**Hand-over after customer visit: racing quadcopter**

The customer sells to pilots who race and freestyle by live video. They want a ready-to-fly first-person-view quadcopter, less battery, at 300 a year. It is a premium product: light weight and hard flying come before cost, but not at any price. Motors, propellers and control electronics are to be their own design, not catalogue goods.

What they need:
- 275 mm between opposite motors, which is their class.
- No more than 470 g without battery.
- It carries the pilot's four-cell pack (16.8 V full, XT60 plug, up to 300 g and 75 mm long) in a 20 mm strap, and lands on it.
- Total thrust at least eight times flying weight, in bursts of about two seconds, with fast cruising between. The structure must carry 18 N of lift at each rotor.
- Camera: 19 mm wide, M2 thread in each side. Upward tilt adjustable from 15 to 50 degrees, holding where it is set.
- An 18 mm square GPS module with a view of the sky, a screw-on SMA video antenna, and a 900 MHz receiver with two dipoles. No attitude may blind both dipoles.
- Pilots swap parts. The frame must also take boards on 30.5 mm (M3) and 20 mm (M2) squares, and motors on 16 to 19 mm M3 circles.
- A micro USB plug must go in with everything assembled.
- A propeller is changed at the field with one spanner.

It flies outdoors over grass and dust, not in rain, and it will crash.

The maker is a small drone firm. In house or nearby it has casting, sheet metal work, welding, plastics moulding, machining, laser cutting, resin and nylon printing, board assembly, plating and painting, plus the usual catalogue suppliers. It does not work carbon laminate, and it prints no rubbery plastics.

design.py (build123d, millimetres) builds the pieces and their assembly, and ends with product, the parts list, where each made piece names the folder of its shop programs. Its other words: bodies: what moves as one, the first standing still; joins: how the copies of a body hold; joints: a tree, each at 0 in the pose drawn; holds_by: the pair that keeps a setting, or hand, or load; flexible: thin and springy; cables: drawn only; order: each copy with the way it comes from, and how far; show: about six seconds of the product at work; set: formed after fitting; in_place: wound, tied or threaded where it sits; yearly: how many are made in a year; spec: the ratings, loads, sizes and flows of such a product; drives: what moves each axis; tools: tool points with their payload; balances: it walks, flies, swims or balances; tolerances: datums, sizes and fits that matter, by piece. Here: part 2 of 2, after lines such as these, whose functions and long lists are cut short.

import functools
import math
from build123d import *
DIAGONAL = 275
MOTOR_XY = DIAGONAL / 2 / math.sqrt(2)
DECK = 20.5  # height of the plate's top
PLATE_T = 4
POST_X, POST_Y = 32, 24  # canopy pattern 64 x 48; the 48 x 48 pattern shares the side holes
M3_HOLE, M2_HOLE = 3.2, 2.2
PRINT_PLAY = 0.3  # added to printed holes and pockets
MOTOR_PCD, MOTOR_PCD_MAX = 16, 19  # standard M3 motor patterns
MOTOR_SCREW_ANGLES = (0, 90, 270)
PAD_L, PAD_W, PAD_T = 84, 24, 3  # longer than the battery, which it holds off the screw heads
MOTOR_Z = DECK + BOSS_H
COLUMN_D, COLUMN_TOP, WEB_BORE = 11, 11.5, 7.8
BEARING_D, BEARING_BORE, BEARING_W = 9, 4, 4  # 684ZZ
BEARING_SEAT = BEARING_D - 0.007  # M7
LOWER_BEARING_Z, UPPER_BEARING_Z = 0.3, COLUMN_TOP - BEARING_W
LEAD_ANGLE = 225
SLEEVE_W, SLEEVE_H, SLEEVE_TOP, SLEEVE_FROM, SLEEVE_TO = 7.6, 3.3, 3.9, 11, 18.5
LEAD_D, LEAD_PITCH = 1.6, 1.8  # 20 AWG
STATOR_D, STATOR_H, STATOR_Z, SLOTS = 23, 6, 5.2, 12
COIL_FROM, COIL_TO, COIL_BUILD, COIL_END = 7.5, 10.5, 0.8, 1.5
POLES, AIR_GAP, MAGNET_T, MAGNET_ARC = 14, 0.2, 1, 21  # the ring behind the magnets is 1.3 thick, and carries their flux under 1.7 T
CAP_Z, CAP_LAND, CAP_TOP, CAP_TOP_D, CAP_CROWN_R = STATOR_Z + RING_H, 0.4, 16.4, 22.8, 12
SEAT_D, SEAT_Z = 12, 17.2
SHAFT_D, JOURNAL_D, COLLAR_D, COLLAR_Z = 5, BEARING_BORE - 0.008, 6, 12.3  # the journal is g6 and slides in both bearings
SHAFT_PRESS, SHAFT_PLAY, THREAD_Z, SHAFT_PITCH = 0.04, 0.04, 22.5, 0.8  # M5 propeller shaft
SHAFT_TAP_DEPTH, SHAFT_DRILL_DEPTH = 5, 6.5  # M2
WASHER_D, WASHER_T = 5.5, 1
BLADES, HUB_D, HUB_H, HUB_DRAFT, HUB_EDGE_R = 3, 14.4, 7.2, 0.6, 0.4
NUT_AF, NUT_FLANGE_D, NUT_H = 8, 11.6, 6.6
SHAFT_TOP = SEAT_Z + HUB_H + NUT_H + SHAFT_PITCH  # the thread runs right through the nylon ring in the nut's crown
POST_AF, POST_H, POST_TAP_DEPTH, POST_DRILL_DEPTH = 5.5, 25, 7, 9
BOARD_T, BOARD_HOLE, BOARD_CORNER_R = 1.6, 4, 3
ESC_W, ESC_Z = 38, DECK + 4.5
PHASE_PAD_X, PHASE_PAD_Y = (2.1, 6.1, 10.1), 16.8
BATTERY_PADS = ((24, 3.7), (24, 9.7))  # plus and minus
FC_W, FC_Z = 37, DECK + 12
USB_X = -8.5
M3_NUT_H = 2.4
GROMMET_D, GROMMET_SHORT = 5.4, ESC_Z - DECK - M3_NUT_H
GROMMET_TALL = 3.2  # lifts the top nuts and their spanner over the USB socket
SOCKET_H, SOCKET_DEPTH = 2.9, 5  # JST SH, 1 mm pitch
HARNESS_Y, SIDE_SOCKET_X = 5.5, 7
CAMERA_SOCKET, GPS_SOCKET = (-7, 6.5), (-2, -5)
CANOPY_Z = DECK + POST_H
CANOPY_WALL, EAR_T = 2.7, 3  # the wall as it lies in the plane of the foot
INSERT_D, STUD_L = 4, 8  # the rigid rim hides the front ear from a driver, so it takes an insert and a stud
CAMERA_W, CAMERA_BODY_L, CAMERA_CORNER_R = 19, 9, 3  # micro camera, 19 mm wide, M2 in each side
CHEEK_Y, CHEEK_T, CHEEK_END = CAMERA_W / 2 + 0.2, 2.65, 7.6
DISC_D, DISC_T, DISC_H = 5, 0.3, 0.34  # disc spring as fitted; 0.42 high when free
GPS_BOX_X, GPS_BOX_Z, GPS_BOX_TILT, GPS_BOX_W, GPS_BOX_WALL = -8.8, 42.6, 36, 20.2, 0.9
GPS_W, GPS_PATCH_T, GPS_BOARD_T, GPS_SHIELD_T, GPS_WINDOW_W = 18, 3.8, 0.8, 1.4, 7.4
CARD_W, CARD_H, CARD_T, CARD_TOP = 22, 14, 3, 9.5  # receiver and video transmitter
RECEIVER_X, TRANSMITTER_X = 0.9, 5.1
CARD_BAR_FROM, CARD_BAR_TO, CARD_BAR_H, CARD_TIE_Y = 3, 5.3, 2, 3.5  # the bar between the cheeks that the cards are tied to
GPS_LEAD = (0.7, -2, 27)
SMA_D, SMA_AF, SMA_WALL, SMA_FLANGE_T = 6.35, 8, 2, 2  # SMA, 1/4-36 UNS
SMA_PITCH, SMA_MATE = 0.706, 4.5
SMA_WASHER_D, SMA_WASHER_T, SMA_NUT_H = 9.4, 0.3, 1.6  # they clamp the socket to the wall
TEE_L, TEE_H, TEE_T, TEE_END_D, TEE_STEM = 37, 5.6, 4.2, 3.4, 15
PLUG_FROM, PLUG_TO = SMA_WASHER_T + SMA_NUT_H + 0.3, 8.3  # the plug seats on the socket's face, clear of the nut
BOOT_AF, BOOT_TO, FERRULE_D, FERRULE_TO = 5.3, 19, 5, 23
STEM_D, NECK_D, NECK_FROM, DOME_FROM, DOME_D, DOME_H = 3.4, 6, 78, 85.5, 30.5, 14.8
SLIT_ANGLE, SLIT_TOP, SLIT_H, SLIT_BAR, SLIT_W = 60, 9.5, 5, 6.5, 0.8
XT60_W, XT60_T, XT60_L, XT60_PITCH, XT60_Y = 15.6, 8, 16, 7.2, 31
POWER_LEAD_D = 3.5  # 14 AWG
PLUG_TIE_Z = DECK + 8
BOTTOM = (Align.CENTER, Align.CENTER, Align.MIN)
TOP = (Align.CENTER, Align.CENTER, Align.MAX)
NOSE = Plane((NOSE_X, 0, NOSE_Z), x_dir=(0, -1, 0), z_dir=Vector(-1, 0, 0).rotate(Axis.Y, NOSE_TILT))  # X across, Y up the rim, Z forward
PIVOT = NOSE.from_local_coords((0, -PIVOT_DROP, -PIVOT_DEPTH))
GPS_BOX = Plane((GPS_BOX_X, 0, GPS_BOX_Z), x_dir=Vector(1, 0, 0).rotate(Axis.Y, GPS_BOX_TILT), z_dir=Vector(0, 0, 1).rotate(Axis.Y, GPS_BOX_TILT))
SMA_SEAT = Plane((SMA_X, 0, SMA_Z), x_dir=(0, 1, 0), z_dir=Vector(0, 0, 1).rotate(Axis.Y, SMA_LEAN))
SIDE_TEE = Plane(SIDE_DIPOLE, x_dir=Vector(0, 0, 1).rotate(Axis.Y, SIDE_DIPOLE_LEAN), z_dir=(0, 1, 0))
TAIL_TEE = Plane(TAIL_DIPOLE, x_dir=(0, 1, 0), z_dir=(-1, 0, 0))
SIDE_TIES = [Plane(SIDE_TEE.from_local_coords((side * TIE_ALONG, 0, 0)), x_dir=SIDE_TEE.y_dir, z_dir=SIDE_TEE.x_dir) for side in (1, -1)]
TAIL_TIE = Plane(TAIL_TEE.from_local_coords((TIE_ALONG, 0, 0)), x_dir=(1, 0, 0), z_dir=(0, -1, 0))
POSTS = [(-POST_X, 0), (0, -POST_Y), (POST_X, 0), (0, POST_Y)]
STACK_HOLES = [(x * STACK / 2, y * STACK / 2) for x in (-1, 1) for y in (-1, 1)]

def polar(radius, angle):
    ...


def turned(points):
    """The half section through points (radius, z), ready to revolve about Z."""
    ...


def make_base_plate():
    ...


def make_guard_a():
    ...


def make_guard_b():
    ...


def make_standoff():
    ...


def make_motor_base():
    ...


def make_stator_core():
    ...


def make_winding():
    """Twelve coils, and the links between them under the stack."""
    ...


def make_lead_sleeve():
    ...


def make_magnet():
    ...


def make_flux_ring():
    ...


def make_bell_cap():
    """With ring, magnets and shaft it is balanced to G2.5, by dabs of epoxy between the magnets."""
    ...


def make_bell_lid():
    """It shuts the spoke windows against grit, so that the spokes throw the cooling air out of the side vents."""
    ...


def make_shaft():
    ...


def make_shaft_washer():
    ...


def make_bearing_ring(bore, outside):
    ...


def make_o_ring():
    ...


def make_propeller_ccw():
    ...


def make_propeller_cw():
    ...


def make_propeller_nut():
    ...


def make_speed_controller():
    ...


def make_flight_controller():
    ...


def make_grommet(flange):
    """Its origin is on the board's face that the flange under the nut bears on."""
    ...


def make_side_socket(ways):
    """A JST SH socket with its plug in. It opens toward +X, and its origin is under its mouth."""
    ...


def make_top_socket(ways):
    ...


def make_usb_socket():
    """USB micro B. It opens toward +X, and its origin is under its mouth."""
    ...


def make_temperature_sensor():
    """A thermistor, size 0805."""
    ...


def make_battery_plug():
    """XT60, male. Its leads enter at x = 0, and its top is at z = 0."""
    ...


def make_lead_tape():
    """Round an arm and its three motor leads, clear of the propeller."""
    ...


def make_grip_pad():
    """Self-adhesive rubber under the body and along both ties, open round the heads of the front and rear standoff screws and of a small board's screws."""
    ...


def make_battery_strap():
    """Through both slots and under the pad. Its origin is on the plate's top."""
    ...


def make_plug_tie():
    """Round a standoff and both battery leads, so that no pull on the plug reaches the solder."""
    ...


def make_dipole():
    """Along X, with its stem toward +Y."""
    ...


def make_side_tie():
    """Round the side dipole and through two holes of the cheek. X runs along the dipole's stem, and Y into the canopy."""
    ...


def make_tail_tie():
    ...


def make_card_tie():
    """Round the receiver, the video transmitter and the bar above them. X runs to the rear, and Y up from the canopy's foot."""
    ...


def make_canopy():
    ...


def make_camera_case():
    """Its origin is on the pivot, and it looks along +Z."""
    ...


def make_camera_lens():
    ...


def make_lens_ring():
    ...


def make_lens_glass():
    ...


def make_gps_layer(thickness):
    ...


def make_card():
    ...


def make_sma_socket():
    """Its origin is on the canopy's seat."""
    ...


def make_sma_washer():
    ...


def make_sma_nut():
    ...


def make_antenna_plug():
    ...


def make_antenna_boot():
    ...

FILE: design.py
def make_antenna_stem():
    with BuildPart() as stem:
        with Locations((0, 0, FERRULE_TO)):
            Cylinder(STEM_D / 2, NECK_FROM - FERRULE_TO, align=BOTTOM)
    return stem.part


def make_antenna_dome():
    top = DOME_FROM + DOME_H
    with BuildPart() as dome:
        revolve(turned([(0, NECK_FROM), (NECK_D / 2, NECK_FROM), (NECK_D / 2, DOME_FROM, 1.5), (DOME_D / 2 + 0.9, DOME_FROM, 3), (DOME_D / 2 - 3.6, top, 6), (0, top)]), Axis.Z)
        with BuildSketch(Plane.YZ.rotated((0, 0, SLIT_ANGLE)).offset(DOME_D / 2 - 3)):  # T-shaped breather slit
            with Locations((0, DOME_FROM + SLIT_TOP)):
                Rectangle(SLIT_W, SLIT_H, align=(Align.CENTER, Align.MAX))
                Rectangle(SLIT_BAR, SLIT_W, align=(Align.CENTER, Align.MAX))
        extrude(amount=3, mode=Mode.SUBTRACT)
    return dome.part


# ---------------------------------------------------------------- fasteners
def hex_socket(across, z):
    with BuildSketch(Plane.XY.offset(z)) as socket:
        RegularPolygon(across / 2, 6, major_radius=False)
    return socket.sketch


def make_button_screw(length):
    """ISO 7380, M3."""
    with BuildPart() as screw:
        with BuildSketch(Plane.XZ):
            with BuildLine():
                Polyline((1.2, 1.65), (0, 1.65), (0, -length), (1.15, -length), (1.5, 0.35 - length), (1.5, 0), (2.85, 0), (2.85, 0.25))
                RadiusArc((2.85, 0.25), (1.2, 1.65), -3.3)
            make_face()
        revolve(axis=Axis.Z)
        extrude(hex_socket(2, 1.65), amount=-1.05, mode=Mode.SUBTRACT)
    return screw.part


def make_cap_screw(length):
    """ISO 4762, M2."""
    with BuildPart() as screw:
        revolve(turned([(0, -length), (0.75, -length), (1, 0.25 - length), (1, 0), (1.9, 0), (1.9, 1.8), (1.75, 2), (0, 2)]), Axis.Z)
        extrude(hex_socket(1.5, 2), amount=-1.1, mode=Mode.SUBTRACT)
    return screw.part


def make_stud():
    """ISO 4026, M3."""
    with BuildPart() as stud:
        Cylinder(1.5, STUD_L, align=TOP)
        chamfer(stud.edges().sort_by(Axis.Z)[0], 0.35)
        extrude(hex_socket(1.5, 0), amount=-2, mode=Mode.SUBTRACT)
    return stud.part


def make_insert():
    with BuildPart() as insert:
        Cylinder(INSERT_D / 2, EAR_T, align=TOP)
        Hole(1.5)
    return insert.part


def make_disc_spring():
    with BuildPart() as spring:
        revolve(turned([(DISC_D / 2, -0.03), (DISC_D / 2, DISC_T - 0.03), (M2_HOLE / 2, DISC_H), (M2_HOLE / 2, DISC_H - DISC_T)]), Axis.Z)
    return spring.part


def make_m3_nut():
    with BuildPart() as nut:
        extrude(hex_socket(5.5, 0), amount=M3_NUT_H)
        Hole(1.5)
    return nut.part


# ---------------------------------------------------------------- places
# name, side in X, side in Y, hand (1 turns anticlockwise from above), angle of the bell, angle of a blade
ROTORS = [("front left", -1, -1, 1, 11, 0), ("front right", -1, 1, -1, 43, 0), ("rear right", 1, 1, 1, 8, 180), ("rear left", 1, -1, -1, 37, 180)]
AXES = [Pos(x * MOTOR_XY, y * MOTOR_XY, MOTOR_Z) for _, x, y, *_ in ROTORS]
BASES = [axis * Rot(0, 0, math.degrees(math.atan2(y, x)) - 45) for axis, (_, x, y, *_) in zip(AXES, ROTORS)]
BELLS = [axis * Rot(0, 0, rotor[4]) for axis, rotor in zip(AXES, ROTORS)]
PROPS = [axis * Pos(0, 0, SEAT_Z) * Rot(0, 0, rotor[5]) for axis, rotor in zip(AXES, ROTORS)]
GUARDS = [Pos(x * MOTOR_XY, y * MOTOR_XY, DECK) * Rot(0, 0, 90 - 90 * x) for _, x, y, *_ in ROTORS]
FLIP = Rot(180, 0, 0)
UNDERSIDE = DECK - PLATE_T
MOTOR_SCREWS = [(x * (MOTOR_XY + p.X), y * (MOTOR_XY + p.Y)) for _, x, y, *_ in ROTORS for p in (polar(MOTOR_PCD / 2, a) for a in MOTOR_SCREW_ANGLES)]
CANOPY = Pos(0, 0, CANOPY_Z)
CAMERA = CANOPY * Plane(PIVOT, x_dir=NOSE.x_dir, z_dir=NOSE.z_dir).location
CHEEKS = [CAMERA * Rot(0, side * 90, 0) * Pos(0, 0, CHEEK_Y + CHEEK_T) for side in (1, -1)]
GPS = CANOPY * GPS_BOX.location * Pos(GPS_BOX_WALL + GPS_W / 2, 0, -GPS_BOX_WALL - PRINT_PLAY)
SOCKET = CANOPY * SMA_SEAT.location
ESC_TOP, FC_TOP = ESC_Z + BOARD_T, FC_Z + BOARD_T
PLUG = Plane((0, XT60_Y + XT60_T / 2, XT60_L), x_dir=(0, 0, -1), z_dir=(0, 1, 0)).location

if __name__ == "__main__":
    guard_a, guard_b, standoff = make_guard_a(), make_guard_b(), make_standoff()
    base, core, winding, sleeve = make_motor_base(), make_stator_core(), make_winding(), make_lead_sleeve()
    outer_ring, inner_ring, o_ring = make_bearing_ring(5.8, BEARING_D), make_bearing_ring(BEARING_BORE, 5.6), make_o_ring()
    cap, lid, flux_ring, magnet, shaft, washer = make_bell_cap(), make_bell_lid(), make_flux_ring(), make_magnet(), make_shaft(), make_shaft_washer()
    ccw, cw, prop_nut = make_propeller_ccw(), make_propeller_cw(), make_propeller_nut()
    m3x8, m3x10, m3x25, m2x5, m2x6 = make_button_screw(8), make_button_screw(10), make_button_screw(25), make_cap_screw(5), make_cap_screw(6)
    nut, disc_spring, tape, side_tie = make_m3_nut(), make_disc_spring(), make_lead_tape(), make_side_tie()
    grommet, tall_grommet = make_grommet(GROMMET_SHORT), make_grommet(GROMMET_TALL)
    socket_8, socket_4, top_socket = make_side_socket(8), make_side_socket(4), make_top_socket(4)
    bearing_places = [axis * Pos(0, 0, z) for axis in AXES for z in (LOWER_BEARING_Z, UPPER_BEARING_Z)]
    assembly = Compound(children=[
        Pos(0, 0, DECK) * make_base_plate(),  # Base plate-1
        *[place * guard_a for place in GUARDS[0::2]],  # Guard A
        *[place * guard_b for place in GUARDS[1::2]],  # Guard B
        *[place * base for place in BASES],  # Motor base
        *[place * Pos(0, 0, STATOR_Z) * core for place in BASES],  # Stator core
        *[place * Pos(0, 0, STATOR_Z) * winding for place in BASES],  # Winding
        *[place * Rot(0, 0, LEAD_ANGLE) * sleeve for place in BASES],  # Lead sleeve
        *[place * outer_ring for place in bearing_places],  # Bearing outer ring
        *[place * inner_ring for place in bearing_places],  # Bearing inner ring
        *[place * shaft for place in BELLS],  # Shaft
        *[place * cap for place in BELLS],  # Bell cap
        *[place * Pos(0, 0, CAP_TOP) * lid for place in BELLS],  # Bell lid
        *[place * Pos(0, 0, STATOR_Z) * flux_ring for place in BELLS],  # Flux ring
        *[place * Pos(0, 0, STATOR_Z) * Rot(0, 0, k * 360 / POLES) * magnet for place in BELLS for k in range(POLES)],  # Magnet
        *[place * Pos(0, 0, (COLUMN_TOP + COLLAR_Z) / 2) * o_ring for place in BELLS],  # Preload ring
        *[place * Pos(0, 0, LOWER_BEARING_Z - WASHER_T) * washer for place in BELLS],  # Shaft washer
        *[place * Pos(0, 0, LOWER_BEARING_Z - WASHER_T) * FLIP * m2x5 for place in BELLS],  # Shaft screw
        *[place * ccw for place in PROPS[0::2]],  # Propeller CCW
        *[place * cw for place in PROPS[1::2]],  # Propeller CW
        *[place * Pos(0, 0, HUB_H) * Rot(0, 0, 15) * prop_nut for place in PROPS],  # Propeller nut
        *[Pos(x, y, UNDERSIDE) * FLIP * m3x8 for x, y in MOTOR_SCREWS],  # Motor screw
        *[Pos(x, y, UNDERSIDE) * FLIP * m3x25 for x, y in STACK_HOLES],  # Stack screw
        *[Pos(x, y, DECK) * nut for x, y in STACK_HOLES],  # Stack nut
        *[Pos(x, y, ESC_Z) * grommet for x, y in STACK_HOLES],  # Grommet
        *[Pos(x, y, FC_TOP) * FLIP * tall_grommet for x, y in STACK_HOLES],  # Tall grommet
        *[Pos(x, y, FC_TOP + GROMMET_TALL) * nut for x, y in STACK_HOLES],  # Stack nut
        Pos(0, 0, ESC_Z) * make_speed_controller(),  # Speed controller-1
        Pos(0, 0, FC_Z) * make_flight_controller(),  # Flight controller-1
        Pos(0, 0, ESC_TOP) * make_temperature_sensor(),  # Temperature sensor-1
        Pos(1 - ESC_W / 2, -HARNESS_Y, ESC_TOP) * Rot(0, 0, 180) * socket_8,  # Harness socket-1
        Pos(1 - FC_W / 2, HARNESS_Y, FC_Z) * Rot(0, 180, 0) * socket_8,  # Harness socket-2
        *[Pos(side * SIDE_SOCKET_X, FC_W / 2 - 1, FC_TOP) * Rot(0, 0, 90) * socket_4 for side in (-1, 1)],  # Side socket
        *[Pos(x, y, FC_TOP) * top_socket for x, y in (CAMERA_SOCKET, GPS_SOCKET)],  # Top socket
        Pos(USB_X, -FC_W / 2, FC_TOP) * Rot(0, 0, -90) * make_usb_socket(),  # USB socket-1
        PLUG * make_battery_plug(),  # Battery plug-1
        Pos(*POSTS[3], PLUG_TIE_Z) * make_plug_tie(),  # Plug tie-1
        *[Pos(0, 0, DECK) * Rot(0, 0, angle) * tape for angle in range(45, 360, 90)],  # Lead tape
        Pos(0, 0, UNDERSIDE - PAD_T) * make_grip_pad(),  # Grip pad-1
        Pos(0, 0, DECK) * make_battery_strap(),  # Battery strap-1
        *[Pos(x, y, DECK) * standoff for x, y in POSTS],  # Standoff
        *[Pos(x, y, UNDERSIDE) * FLIP * m3x10 for x, y in POSTS],  # Standoff screw
        CANOPY * make_canopy(),  # Canopy-1
        CANOPY * Pos(*POSTS[0], EAR_T) * make_insert(),  # Canopy insert-1
        CANOPY * Pos(*POSTS[0], EAR_T) * make_stud(),  # Canopy stud-1
        *[CANOPY * Pos(x, y, EAR_T) * m3x8 for x, y in POSTS[1:]],  # Canopy screw
        CAMERA * make_camera_case(),  # Camera case-1
        CAMERA * make_camera_lens(),  # Camera lens-1
        CAMERA * make_lens_ring(),  # Lens ring-1
        CAMERA * make_lens_glass(),  # Lens glass-1
        *[place * disc_spring for place in CHEEKS],  # Disc spring
        *[place * Pos(0, 0, DISC_H) * m2x6 for place in CHEEKS],  # Camera screw
        GPS * make_gps_layer(GPS_PATCH_T),  # GPS patch-1
        GPS * Pos(0, 0, -GPS_PATCH_T) * make_gps_layer(GPS_BOARD_T),  # GPS board-1
        GPS * Pos(0, 0, -GPS_PATCH_T - GPS_BOARD_T) * make_gps_layer(GPS_SHIELD_T),  # GPS shield-1
        CANOPY * Pos(RECEIVER_X - PRINT_PLAY / 2, 0, CARD_TOP) * make_card(),  # Receiver-1
        CANOPY * Pos(TRANSMITTER_X - PRINT_PLAY / 2, 0, CARD_TOP) * make_card(),  # Video transmitter-1
        CANOPY * Plane.XZ.offset(-CARD_TIE_Y).location * make_card_tie(),  # Card tie-1
        *[CANOPY * tee.location * make_dipole() for tee in (SIDE_TEE, TAIL_TEE)],  # Dipole
        *[CANOPY * place.location * side_tie for place in SIDE_TIES],  # Side tie
        CANOPY * TAIL_TIE.location * make_tail_tie(),  # Tail tie-1
        SOCKET * make_sma_socket(),  # SMA socket-1
        SOCKET * make_sma_washer(),  # SMA washer-1
        SOCKET * Pos(0, 0, SMA_WASHER_T) * make_sma_nut(),  # SMA nut-1
        SOCKET * make_antenna_plug(),  # Antenna plug-1
        SOCKET * make_antenna_boot(),  # Antenna boot-1
        SOCKET * make_antenna_stem(),  # Antenna stem-1
        SOCKET * make_antenna_dome(),  # Antenna dome-1
    ])

UP, DOWN, LEFT, RIGHT = [0, 0, 1], [0, 0, -1], [0, -1, 0], [0, 1, 0]
RED, DARK_RED, WHITE = "#d4252b", "#9e3531", "#dcdcda"


def copies(name, first, last):
    return [f"{name}-{n}" for n in range(first, last + 1)]


def put(names, way=UP, travel=40):
    return {"put": names if isinstance(names, list) else [names], "from": list(way), "travel": travel}


def tied(*names):
    return {"put": list(names), "in_place": "tied"}


def magnets(n):
    return copies("Magnet", POLES * (n - 1) + 1, POLES * n)


def rotor_body(n):
    names = ["Shaft", "Bell cap", "Bell lid", "Flux ring", "Preload ring", "Shaft washer", "Shaft screw", "Propeller nut"]
    prop = f"Propeller {'CCW' if n % 2 else 'CW'}-{(n + 1) // 2}"
    return [f"{name}-{n}" for name in names] + [prop] + magnets(n) + copies("Bearing inner ring", 2 * n - 1, 2 * n)


def motor_joins(n):
    base, cap, ring = f"Motor base-{n}", f"Bell cap-{n}", f"Flux ring-{n}"
    return [
        [f"Stator core-{n}", base, "glue"], [f"Lead sleeve-{n}", base, "glue"],
        *[[bearing, base, "press"] for bearing in copies("Bearing outer ring", 2 * n - 1, 2 * n)],
        [f"Shaft-{n}", cap, "press"], [ring, cap, "glue"], [f"Bell lid-{n}", cap, "glue"], *[[m, ring, "glue"] for m in magnets(n)]]


def motor_steps(n):
    lower, upper = ([f"Bearing outer ring-{k}", f"Bearing inner ring-{k}"] for k in (2 * n - 1, 2 * n))
    return [
        {"group": f"bell {n}", "steps": [
            {"put": [f"Bell cap-{n}"]}, put(f"Bell lid-{n}"), put(f"Flux ring-{n}", DOWN), put(magnets(n), DOWN), put(f"Shaft-{n}", DOWN), put(f"Preload ring-{n}", DOWN)]},
        {"group": f"motor {n}", "steps": [
            {"put": [f"Motor base-{n}"]}, put(lower, DOWN), put(upper), put([f"Stator core-{n}", f"Winding-{n}"]), put(f"Lead sleeve-{n}", DOWN),
            put(f"@bell {n}"), put(f"Shaft washer-{n}", DOWN), put(f"Shaft screw-{n}", DOWN)]}]


def point(place, x, y, z):
    return [round(v, 2) for v in (place * Pos(x, y, z)).position]


def cable(d, finish, *points):
    """Points are (place, direction) on the frame, or (place, direction, body)."""
    return {"d": d, "finish": finish, "through": [[p[2] if len(p) > 2 else "frame", [round(v, 2) for v in p[0]], [round(v, 3) for v in p[1]]] for p in points]}


def phase_lead(x, y, k):
    """Lead k of the motor in the quarter (x, y): from its coil through the sleeve, along the arm, to its pad."""
    def on_arm(along, height):
        return polar(along, 45) + polar((1 - k) * LEAD_PITCH, 135) + Vector(0, 0, height)

    inward, pad = Vector(-1, -1), Vector(PHASE_PAD_X[k], PHASE_PAD_Y, ESC_TOP + LEAD_D / 2)
    exit_z, flat_z, end = MOTOR_Z + SLEEVE_TOP - SLEEVE_H / 2, DECK + LEAD_D / 2 + 0.1, DIAGONAL / 2
    way = [(on_arm(end - COIL_TO + 1.6, exit_z + 0.7), inward + Vector(0, 0, -0.65)), (on_arm(end - SLEEVE_TO + 4, exit_z), inward), (on_arm(end - SLEEVE_TO - 3, exit_z), inward),
           (on_arm(end - 36, flat_z), inward), (on_arm(46, flat_z), inward),
           (Vector(11 + 2.4 * k, 24.9 - 1.6 * k, ESC_TOP + 0.7), Vector(-1, -0.4, 0.3)), (pad, Vector(-1, -1.2, -0.15))]
    return cable(LEAD_D, "black rubber", *[((x * p.X, y * p.Y, p.Z), (x * t.X, y * t.Y, t.Z)) for p, t in way])

def power_lead(k, finish):
    """Up from its pad, round the stack's corner, down through the tie on the right standoff, and into the plug. Plus lies over minus."""
    side, tied_y = 2 * k - 1, POST_Y + (POST_AF + POWER_LEAD_D) / 2
    crest = Vector(18.5, 25, ESC_TOP + 16.5) - Vector(2, POWER_LEAD_D, POWER_LEAD_D) * k
    return cable(POWER_LEAD_D, finish, ((*BATTERY_PADS[k], ESC_TOP), (0, 0.4 + 0.3 * k, 1)), (crest, (-1, 0.6, 0.25)),
                 ((side * POWER_LEAD_D / 2, tied_y, PLUG_TIE_Z), DOWN), ((side * XT60_PITCH / 2, XT60_Y, XT60_L), DOWN))


def in_canopy(x, y, z):
    return x, y, CANOPY_Z + z


def card_lead(side, x):
    mouth, socket_z, card_z = FC_W / 2, FC_TOP + SOCKET_H / 2, CARD_TOP - CARD_H + 2.3
    return cable(1, "black rubber", ((side * SIDE_SOCKET_X, mouth, socket_z), (0, 1, 0)), ((side * SIDE_SOCKET_X, mouth + 4.5, CANOPY_Z - 6.3), UP), (in_canopy(x, CARD_W / 2, card_z), (0, -1, 0)))


LOOK, ANTENNA_WAY, HARNESS_X = NOSE.z_dir, SMA_SEAT.z_dir, -ESC_W / 2
CARD_FOOT = CARD_TOP - CARD_H
CAMERA_PARTS = ["Camera case-1", "Camera lens-1", "Lens ring-1", "Lens glass-1"]
GPS_PARTS = ["GPS patch-1", "GPS board-1", "GPS shield-1"]
ANTENNA_PARTS = ["Antenna plug-1", "Antenna boot-1", "Antenna stem-1", "Antenna dome-1"]
STATOR_UNIT = "wound brushless stator 2306, 12 slots, 1600 rpm/V, 16.8 V 45 A"
CAMERA_UNIT = "FPV micro camera 19 mm with brass M2 inserts, 5 V 0.6 W"
GPS_UNIT = "GPS module 18 x 18, 5 V 0.2 W"
ANTENNA_UNIT = "5.8 GHz circularly polarised antenna, SMA, 100 mm"
TIE = {"bought": "cable tie 1.8 x 80", "material": "PA6", "finish": "black plastic", "flexible": True, "grams": 0.1}
TIED = {"Side tie-1": ["Dipole-1"], "Side tie-2": ["Dipole-1"], "Tail tie-1": ["Dipole-2"], "Card tie-1": ["Receiver-1", "Video transmitter-1"]}
ROTOR_JOINTS = [f"{rotor[0]} rotor" for rotor in ROTORS]
LOCKED_THREADS = [
    *[(f"Motor screw-{k + 1}", f"Motor base-{k // 3 + 1}") for k in range(12)],
    *zip(copies("Shaft screw", 1, 4), copies("Shaft", 1, 4)),
    *zip(copies("Stack nut", 1, 8), 2 * copies("Stack screw", 1, 4)),
    *zip(copies("Standoff screw", 1, 4), copies("Standoff", 1, 4)),
    *zip(["Canopy stud-1", *copies("Canopy screw", 1, 3)], copies("Standoff", 1, 4)),
    ("Canopy stud-1", "Canopy insert-1"),
    *[(screw, "Camera case-1") for screw in copies("Camera screw", 1, 2)],
]


def female(d, pitch, start, end):
    return {"male": False, "d": d, "pitch": pitch, "from": start, "to": end}


def spin(degrees):
    return {name: rotor[3] * degrees for name, rotor in zip(ROTOR_JOINTS, ROTORS)}


product = {
    "name": "FPV quadcopter",
    "yearly": 300,
    "balances": True,  # it flies, and lands on its battery
    "pieces": {
        "Base plate": {"folder": "base_plate", "material": "aluminium 7075-T6", "finish": "#1d1d20 anodised aluminium"},
        "Guard A": {"folder": "guard_a", "material": "PA12", "finish": "#84271f plastic", "set": True},
        "Guard B": {"folder": "guard_b", "material": "PA12", "finish": "#84271f plastic", "set": True},
        "Canopy": {"folder": "canopy", "material": "PA12", "finish": f"{DARK_RED} plastic"},
        "Grip pad": {"folder": "grip_pad", "material": "rubber", "finish": "black rubber"},
        "Standoff": {"folder": "standoff", "material": "aluminium 6061-T6", "finish": "#27507a anodised aluminium",
                     "threads": [female(3, 0.5, [0, 0, z], [0, 0, abs(z - POST_TAP_DEPTH)]) for z in (0, POST_H)]},
        "Motor base": {"folder": "motor_base", "material": "aluminium 6061-T6", "finish": f"{RED} anodised aluminium"},
        "Bell cap": {"folder": "bell_cap", "material": "aluminium 6061-T6", "finish": f"{RED} anodised aluminium"},
        "Bell lid": {"folder": "bell_lid", "material": "aluminium 5052-H32", "finish": f"{WHITE} paint"},
        "Flux ring": {"folder": "flux_ring", "material": "mild steel S235", "finish": f"{WHITE} paint"},
        "Shaft": {"folder": "shaft", "material": "stainless steel 420", "finish": "stainless steel",
                  "threads": [{"male": True, "d": SHAFT_D, "pitch": SHAFT_PITCH, "from": [0, 0, THREAD_Z], "to": [0, 0, SHAFT_TOP]},
                              female(2, 0.4, [0, 0, LOWER_BEARING_Z], [0, 0, LOWER_BEARING_Z + SHAFT_TAP_DEPTH])]},
        "Shaft washer": {"folder": "shaft_washer", "material": "brass C360", "finish": "brass"},
        "Propeller CCW": {"folder": "propeller_ccw", "material": "PC", "finish": f"{WHITE} plastic"},
        "Propeller CW": {"folder": "propeller_cw", "material": "PC", "finish": f"{WHITE} plastic"},
        "Speed controller": {"folder": "speed_controller", "material": "FR4", "finish": "black plastic"},
        "Flight controller": {"folder": "flight_controller", "material": "FR4", "finish": "black plastic"},
        "Stator core": {"bought": STATOR_UNIT, "material": "electrical steel M270-35A", "finish": "#4d5a45 paint", "grams": 9},
        "Winding": {"bought": STATOR_UNIT, "material": "copper", "finish": "copper", "grams": 4.8},
        "Lead sleeve": {"bought": "heat-shrink sleeve 6.4", "material": "rubber", "finish": "black rubber", "grams": 0.1},
        "Magnet": {"bought": "arc magnet N52SH 4.5 x 6 x 1", "material": "neodymium", "finish": "nickel", "grams": 0.2},
        "Bearing outer ring": {"bought": "BEARING 684"},
        "Bearing inner ring": {"bought": "BEARING 684"},
        "Preload ring": {"bought": "ORING 4x1"},
        "Shaft screw": {"bought": "ISO4762 M2x5"},
        "Propeller nut": {"bought": "flanged nylon-insert lock nut M5", "material": "aluminium 7075-T6", "finish": f"{RED} anodised aluminium", "grams": 0.8,
                          "threads": [female(SHAFT_D, SHAFT_PITCH, [0, 0, 0], [0, 0, NUT_H])]},
        "Motor screw": {"bought": "ISO7380 M3x8", "finish": "blackened steel"},
        "Standoff screw": {"bought": "ISO7380 M3x10", "finish": "blackened steel"},
        "Canopy screw": {"bought": "ISO7380 M3x8", "finish": "blackened steel"},
        "Canopy insert": {"bought": "INSERT M3x3"},
        "Canopy stud": {"bought": "ISO4026 M3x8", "finish": "blackened steel"},
        "Disc spring": {"bought": "disc spring washer 5 x 2.2 x 0.3, 110 N", "material": "spring steel", "finish": "blackened steel", "grams": 0.04},
        "Stack screw": {"bought": "ISO7380 M3x25", "finish": "blackened steel"},
        "Stack nut": {"bought": "ISO4032 M3", "finish": "blackened steel"},
        "Camera screw": {"bought": "ISO4762 M2x6", "finish": "blackened steel"},
        "Grommet": {"bought": "damping grommet M3", "material": "silicone", "finish": "black rubber", "grams": 0.1},
        "Tall grommet": {"bought": "damping grommet M3, tall", "material": "silicone", "finish": "black rubber", "grams": 0.1},
        "Harness socket": {"bought": "JST SH socket and keyed plug, 8 ways", "material": "PA6", "finish": "#d9d6cc plastic", "grams": 0.3},
        "Side socket": {"bought": "JST SH socket and keyed plug, 4 ways, side entry", "material": "PA6", "finish": "#d9d6cc plastic", "grams": 0.15},
        "Top socket": {"bought": "JST SH socket and keyed plug, 4 ways, top entry", "material": "PA6", "finish": "#d9d6cc plastic", "grams": 0.15},
        "USB socket": {"bought": "USB micro B socket", "material": "stainless steel 304", "finish": "nickel", "grams": 0.3},
        "Temperature sensor": {"bought": "NTC thermistor 10 kohm, 0805", "material": "ceramic", "finish": "black plastic", "grams": 0.01},
        "Battery plug": {"bought": "XT60 battery plug, 60 A, 16.8 V", "material": "PA6", "finish": "#e0b41e plastic", "grams": 3.5},
        "Plug tie": TIE,
        "Card tie": TIE,
        "Side tie": {**TIE, "finish": "#6a6a6c plastic"},
        "Tail tie": {**TIE, "finish": "#6a6a6c plastic"},
        "Lead tape": {"bought": "self-adhesive cloth tape 12 wide", "material": "fabric", "finish": "#1d1d20 plastic", "flexible": True, "grams": 0.15},
        "Battery strap": {"bought": "hook-and-loop battery strap 20 x 200", "material": "fabric", "finish": "black plastic", "flexible": True, "grams": 4},
        "Camera case": {"bought": CAMERA_UNIT, "material": "ABS", "finish": "#c9c6c4 plastic", "grams": 4,
                        "threads": [female(2, 0.4, [side * CAMERA_W / 2, 0, 0], [side * (CAMERA_W / 2 - 4), 0, 0]) for side in (1, -1)]},
        "Camera lens": {"bought": CAMERA_UNIT, "material": "ABS", "finish": "black plastic", "grams": 2.8},
        "Lens ring": {"bought": CAMERA_UNIT, "material": "aluminium 6061-T6", "finish": "#6c6c6c paint", "grams": 1.1},
        "Lens glass": {"bought": CAMERA_UNIT, "material": "glass", "finish": "chrome", "grams": 0.1},
        "GPS patch": {"bought": GPS_UNIT, "material": "ceramic", "finish": "#b89a5c plastic", "grams": 3.8},
        "GPS board": {"bought": GPS_UNIT, "material": "FR4", "finish": "#2f7a3c plastic", "grams": 0.6},
        "GPS shield": {"bought": GPS_UNIT, "material": "brass C260", "finish": "brass", "grams": 0.6},
        "Receiver": {"bought": "900 MHz diversity receiver 22 x 14, 5 V 0.5 W", "material": "FR4", "finish": "#20242a plastic", "grams": 1.8},
        "Video transmitter": {"bought": "5.8 GHz video transmitter 200 mW 22 x 14, 5 V 1.5 W", "material": "FR4", "finish": "nickel", "grams": 2.5},
        "Dipole": {"bought": "900 MHz T dipole antenna", "material": "PVC", "finish": "#6a6a6c plastic", "grams": 3.4},
        "SMA socket": {"bought": "SMA bulkhead socket on a pigtail", "material": "brass C360", "finish": "brass", "grams": 2.5,
                       "threads": [{"male": True, "d": SMA_D, "pitch": SMA_PITCH, "from": [0, 0, -SMA_WALL], "to": [0, 0, PLUG_FROM + SMA_MATE]}]},
        "SMA washer": {"bought": "toothed lock washer for SMA, 9.4 x 0.3", "material": "phosphor bronze", "finish": "#d2a565 paint", "grams": 0.1},
        "SMA nut": {"bought": "SMA panel nut 1/4-36", "material": "brass C360", "finish": "#d2a565 paint", "grams": 0.3, "threads": [female(SMA_D, SMA_PITCH, [0, 0, 0], [0, 0, SMA_NUT_H])]},
        "Antenna plug": {"bought": ANTENNA_UNIT, "material": "brass C360", "finish": "#d2a565 paint", "grams": 1.5,
                         "threads": [female(SMA_D, SMA_PITCH, [0, 0, PLUG_FROM], [0, 0, PLUG_FROM + SMA_MATE])]},
        "Antenna boot": {"bought": ANTENNA_UNIT, "material": "ABS", "finish": "black plastic", "grams": 0.9},
        "Antenna stem": {"bought": ANTENNA_UNIT, "material": "copper", "finish": "#d01a1c plastic", "grams": 2.3},
        "Antenna dome": {"bought": ANTENNA_UNIT, "material": "ABS", "finish": "#38383a plastic", "grams": 4.5},
    },
    "bodies": {"frame": ["Base plate-1"], **{name: rotor_body(n) for n, name in enumerate(ROTOR_JOINTS, 1)}, "camera": CAMERA_PARTS + copies("Camera screw", 1, 2) + copies("Disc spring", 1, 2)},
    "joins": [
        *[join for n in range(1, 5) for join in motor_joins(n)],
        *[[*pair, "glue"] for pair in LOCKED_THREADS],  # medium thread lock, which a key undoes
        ["Canopy insert-1", "Canopy-1", "press"],  # melted in
        ["Harness socket-1", "Speed controller-1", "solder"],
        ["Temperature sensor-1", "Speed controller-1", "solder"],
        *[[socket, "Flight controller-1", "solder"] for socket in ("Harness socket-2", "Side socket-1", "Side socket-2", "Top socket-1", "Top socket-2", "USB socket-1")],
        ["Plug tie-1", "Standoff-4", "tie"],
        ["Battery strap-1", "Base plate-1", "tie"],  # threaded through the slots and closed on itself
        *[[sticker, "Base plate-1", "glue"] for sticker in (*copies("Lead tape", 1, 4), "Grip pad-1")],
        *[[tie, part, "tie"] for tie, parts in TIED.items() for part in (*parts, "Canopy-1")],
        ["GPS patch-1", "Canopy-1", "snap"],
    ],
    "joints": [
        *[{"name": name, "type": "hinge", "on": "frame", "moves": name, "at": point(axis, 0, 0, STATOR_Z), "axis": UP} for name, axis in zip(ROTOR_JOINTS, AXES)],
        {"name": "camera tilt", "type": "hinge", "on": "frame", "moves": "camera", "at": point(CAMERA, 0, 0, 0), "axis": [0, 1, 0], "range": [-19, 32],
         "holds_by": ["Camera case-1", "Canopy-1"]},
    ],
    "drives": [{"joint": name, "by": [f"Stator core-{n}", f"Flux ring-{n}"], "rated": 0.11, "peak": 0.25, "speed": 20000 * 6, "brake": False}
               for n, name in enumerate(ROTOR_JOINTS, 1)],
    "tools": [{"on": "Base plate-1", "at": [0, 0, UNDERSIDE], "payload_kg": 0.3}],  # the pilot's flight battery, in the strap; it is no piece of the product
    # Rails: VBAT 14.8 V (16.8 V full), 60 A continuous and 180 A for 3 s: a four-cell pack, the XT60 plug, two 14 AWG leads, the speed controller.
    #        At rated torque the bridges run at 60% duty, so the four drives draw under 50 A from the pack.
    #        Like every such craft it has no main fuse: shunts measure the current and trip the bridges at 200 A, and a 2 A fuse guards the thin harness.
    #        5 V 2 A: step-down converter on the flight controller, fed by the harness; camera, video transmitter, receiver, GPS.
    #        4.5 V 0.15 A: from the 5 V rail or from USB, each through a diode; it feeds only the flight controller's regulator.
    #        3.3 V: a regulator on each board, for its controllers and the gyro.
    # Motors: each has six MOSFETs and a gate driver on the speed controller and three 20 AWG leads, 45 A peak.
    #         The rotor's angle comes from back-EMF, compared with a virtual star point, and braking is electrical: there is no encoder and no brake.
    #         The firmware eases them back, without stopping them, when the speed controller's thermistor passes 100 C or the pack has given over 60 A for 3 s.
    # Harness, 8 ways: VBAT, ground, current signal, telemetry, four throttle signals.
    # Receiver and GPS: a serial port each. Camera: its video passes the flight controller to the transmitter.
    # Stop: the radio's arming switch, or loss of the link, stops all four drives; the XT60 plug isolates.
    "cables": [
        *[phase_lead(x, y, k) for _, x, y, *_ in ROTORS for k in range(3)],
        power_lead(0, "red rubber"), power_lead(1, "black rubber"),
        cable(1, "black rubber", ((HARNESS_X, -HARNESS_Y, ESC_TOP + SOCKET_H / 2), (-1, 0, 0)), ((HARNESS_X - 5.5, 0, (ESC_TOP + FC_Z) / 2), (0, 1, 0)),
              ((-FC_W / 2, HARNESS_Y, FC_Z - SOCKET_H / 2), (1, 0, 0))),
        card_lead(-1, RECEIVER_X), card_lead(1, TRANSMITTER_X),
        # the camera's and the GPS's leads each lie in a loop: slack for the tilt, and to lift the canopy and unplug them
        cable(1, "black rubber", ((*CAMERA_SOCKET, FC_TOP + SOCKET_DEPTH), UP), (in_canopy(-11, 6.5, -2.7), (-1, 0, 0)), (in_canopy(-17, 2, -3), LEFT),
              (in_canopy(-11, -2.5, -3), (1, 0, 0.4)), (point(CAMERA, 3, -3, -CAMERA_BODY_L / 2), LOOK, "camera")),
        cable(1, "black rubber", ((*GPS_SOCKET, FC_TOP + SOCKET_DEPTH), UP), (in_canopy(-2.5, -9, -2.5), (-0.2, -1, 0)), (in_canopy(-6.5, -12.5, -2.5), (-1, 0, 0)),
              (in_canopy(-10.3, -9, -2), RIGHT), (in_canopy(-6.5, -5.5, -0.6), (1, 0, 0.3)), (in_canopy(-1.5, -5.5, 5), UP), (in_canopy(-1.4, -5, CARD_TOP - 0.5), (0.1, 0.2, 1)),
              (in_canopy(GPS_LEAD[0] + 0.3, GPS_LEAD[1], 16), UP), (in_canopy(*GPS_LEAD), UP)),
        cable(1.1, "grey plastic", (point(SOCKET, 0, 0, -SMA_WALL - SMA_FLANGE_T - 3), -ANTENNA_WAY), (in_canopy(TRANSMITTER_X + CARD_T / 2, 7, CARD_FOOT + 1.5), (-1, 0.3, 0))),
        cable(1.1, "grey plastic", (point(CANOPY * SIDE_TEE.location, 0, TEE_STEM, 0), SIDE_TEE.y_dir + SIDE_TEE.z_dir * 0.25), (in_canopy(RECEIVER_X, -CARD_W / 2, CARD_FOOT + 1.5), (0, 1, -0.4))),
        cable(1.1, "grey plastic", (point(CANOPY * TAIL_TEE.location, 0, TEE_STEM, 0), DOWN), (in_canopy(5.6, 0, CARD_FOOT - 4), (-1, 0, 0)), (in_canopy(RECEIVER_X, 0, CARD_FOOT), UP)),
    ],
    "order": [
        *[step for n in range(1, 5) for step in motor_steps(n)],
        {"group": "speed controller", "steps": [{"put": ["Speed controller-1"]}, put(["Harness socket-1", "Temperature sensor-1"]), put(copies("Grommet", 1, 4))]},
        {"group": "flight controller", "steps": [
            {"put": ["Flight controller-1"]}, put("Harness socket-2", DOWN),
            put(["Side socket-1", "Side socket-2", "Top socket-1", "Top socket-2", "USB socket-1"]), put(copies("Tall grommet", 1, 4), DOWN)]},
        {"group": "canopy", "steps": [
            {"put": ["Canopy-1"]}, put("Canopy insert-1", DOWN), put("Canopy stud-1", DOWN), put("Standoff-1", DOWN),
            {"put": GPS_PARTS, "path": [list(GPS_BOX.x_dir * GPS_BOX_W), list(GPS_BOX.z_dir * 20)]},
            put("SMA socket-1", -ANTENNA_WAY), put("SMA washer-1", ANTENNA_WAY), put("SMA nut-1", ANTENNA_WAY),
            {"put": CAMERA_PARTS, "path": [[5, 0, -6], [0, 0, -40]]},
            put("Disc spring-1", LEFT), put("Camera screw-1", LEFT), put("Disc spring-2", RIGHT), put("Camera screw-2", RIGHT),
            put("Dipole-2", RIGHT, 110), tied("Tail tie-1"), put(["Receiver-1", "Video transmitter-1"], DOWN), tied("Card tie-1"),
            put("Dipole-1", -SIDE_TEE.y_dir), tied("Side tie-1", "Side tie-2")]},
        {"put": ["Base plate-1"]},
        put(["Guard A-1", "Guard A-2", "Guard B-1", "Guard B-2"]),
        *[put(f"@motor {n}") for n in range(1, 5)],
        put(copies("Motor screw", 1, 12), DOWN),
        put(copies("Stack screw", 1, 4), DOWN), put(copies("Stack nut", 1, 4)),
        put("Grip pad-1", DOWN), {"put": ["Battery strap-1"], "in_place": "threaded"},
        put("@speed controller"), put("@flight controller"), put(copies("Stack nut", 5, 8)),
        {"put": copies("Lead tape", 1, 4), "in_place": "wound"},
        put(copies("Standoff", 2, 4)), put(copies("Standoff screw", 2, 4), DOWN), put("Battery plug-1", RIGHT), tied("Plug tie-1"),
        put("@canopy", UP, 80), put("Standoff screw-1", DOWN), put(copies("Canopy screw", 1, 3)), put(ANTENNA_PARTS, ANTENNA_WAY),
        put(["Propeller CCW-1", "Propeller CCW-2", "Propeller CW-1", "Propeller CW-2"]), put(copies("Propeller nut", 1, 4)),
    ],
    "show": [
        {"move": {"camera tilt": -14}, "seconds": 0.7},
        {"move": {"camera tilt": 15}, "seconds": 0.8},
        {"move": spin(360), "seconds": 1.5},
        {"move": spin(2880), "seconds": 3, "steady": True},
    ],
    # JS7 about the drawn size is the M7 seat of a bearing of 9.
    "tolerances": {"Motor base": {"features": [{"at": [0, 0, z + BEARING_W / 2], "d": BEARING_SEAT, "size": "JS7"} for z in (LOWER_BEARING_Z, UPPER_BEARING_Z)]}},
    "spec": {
        "grams": 385,
        "volts": 16.8,
        "loads": [{"on": "Motor base-1", "newtons": 18, "way": UP}],
    },
}
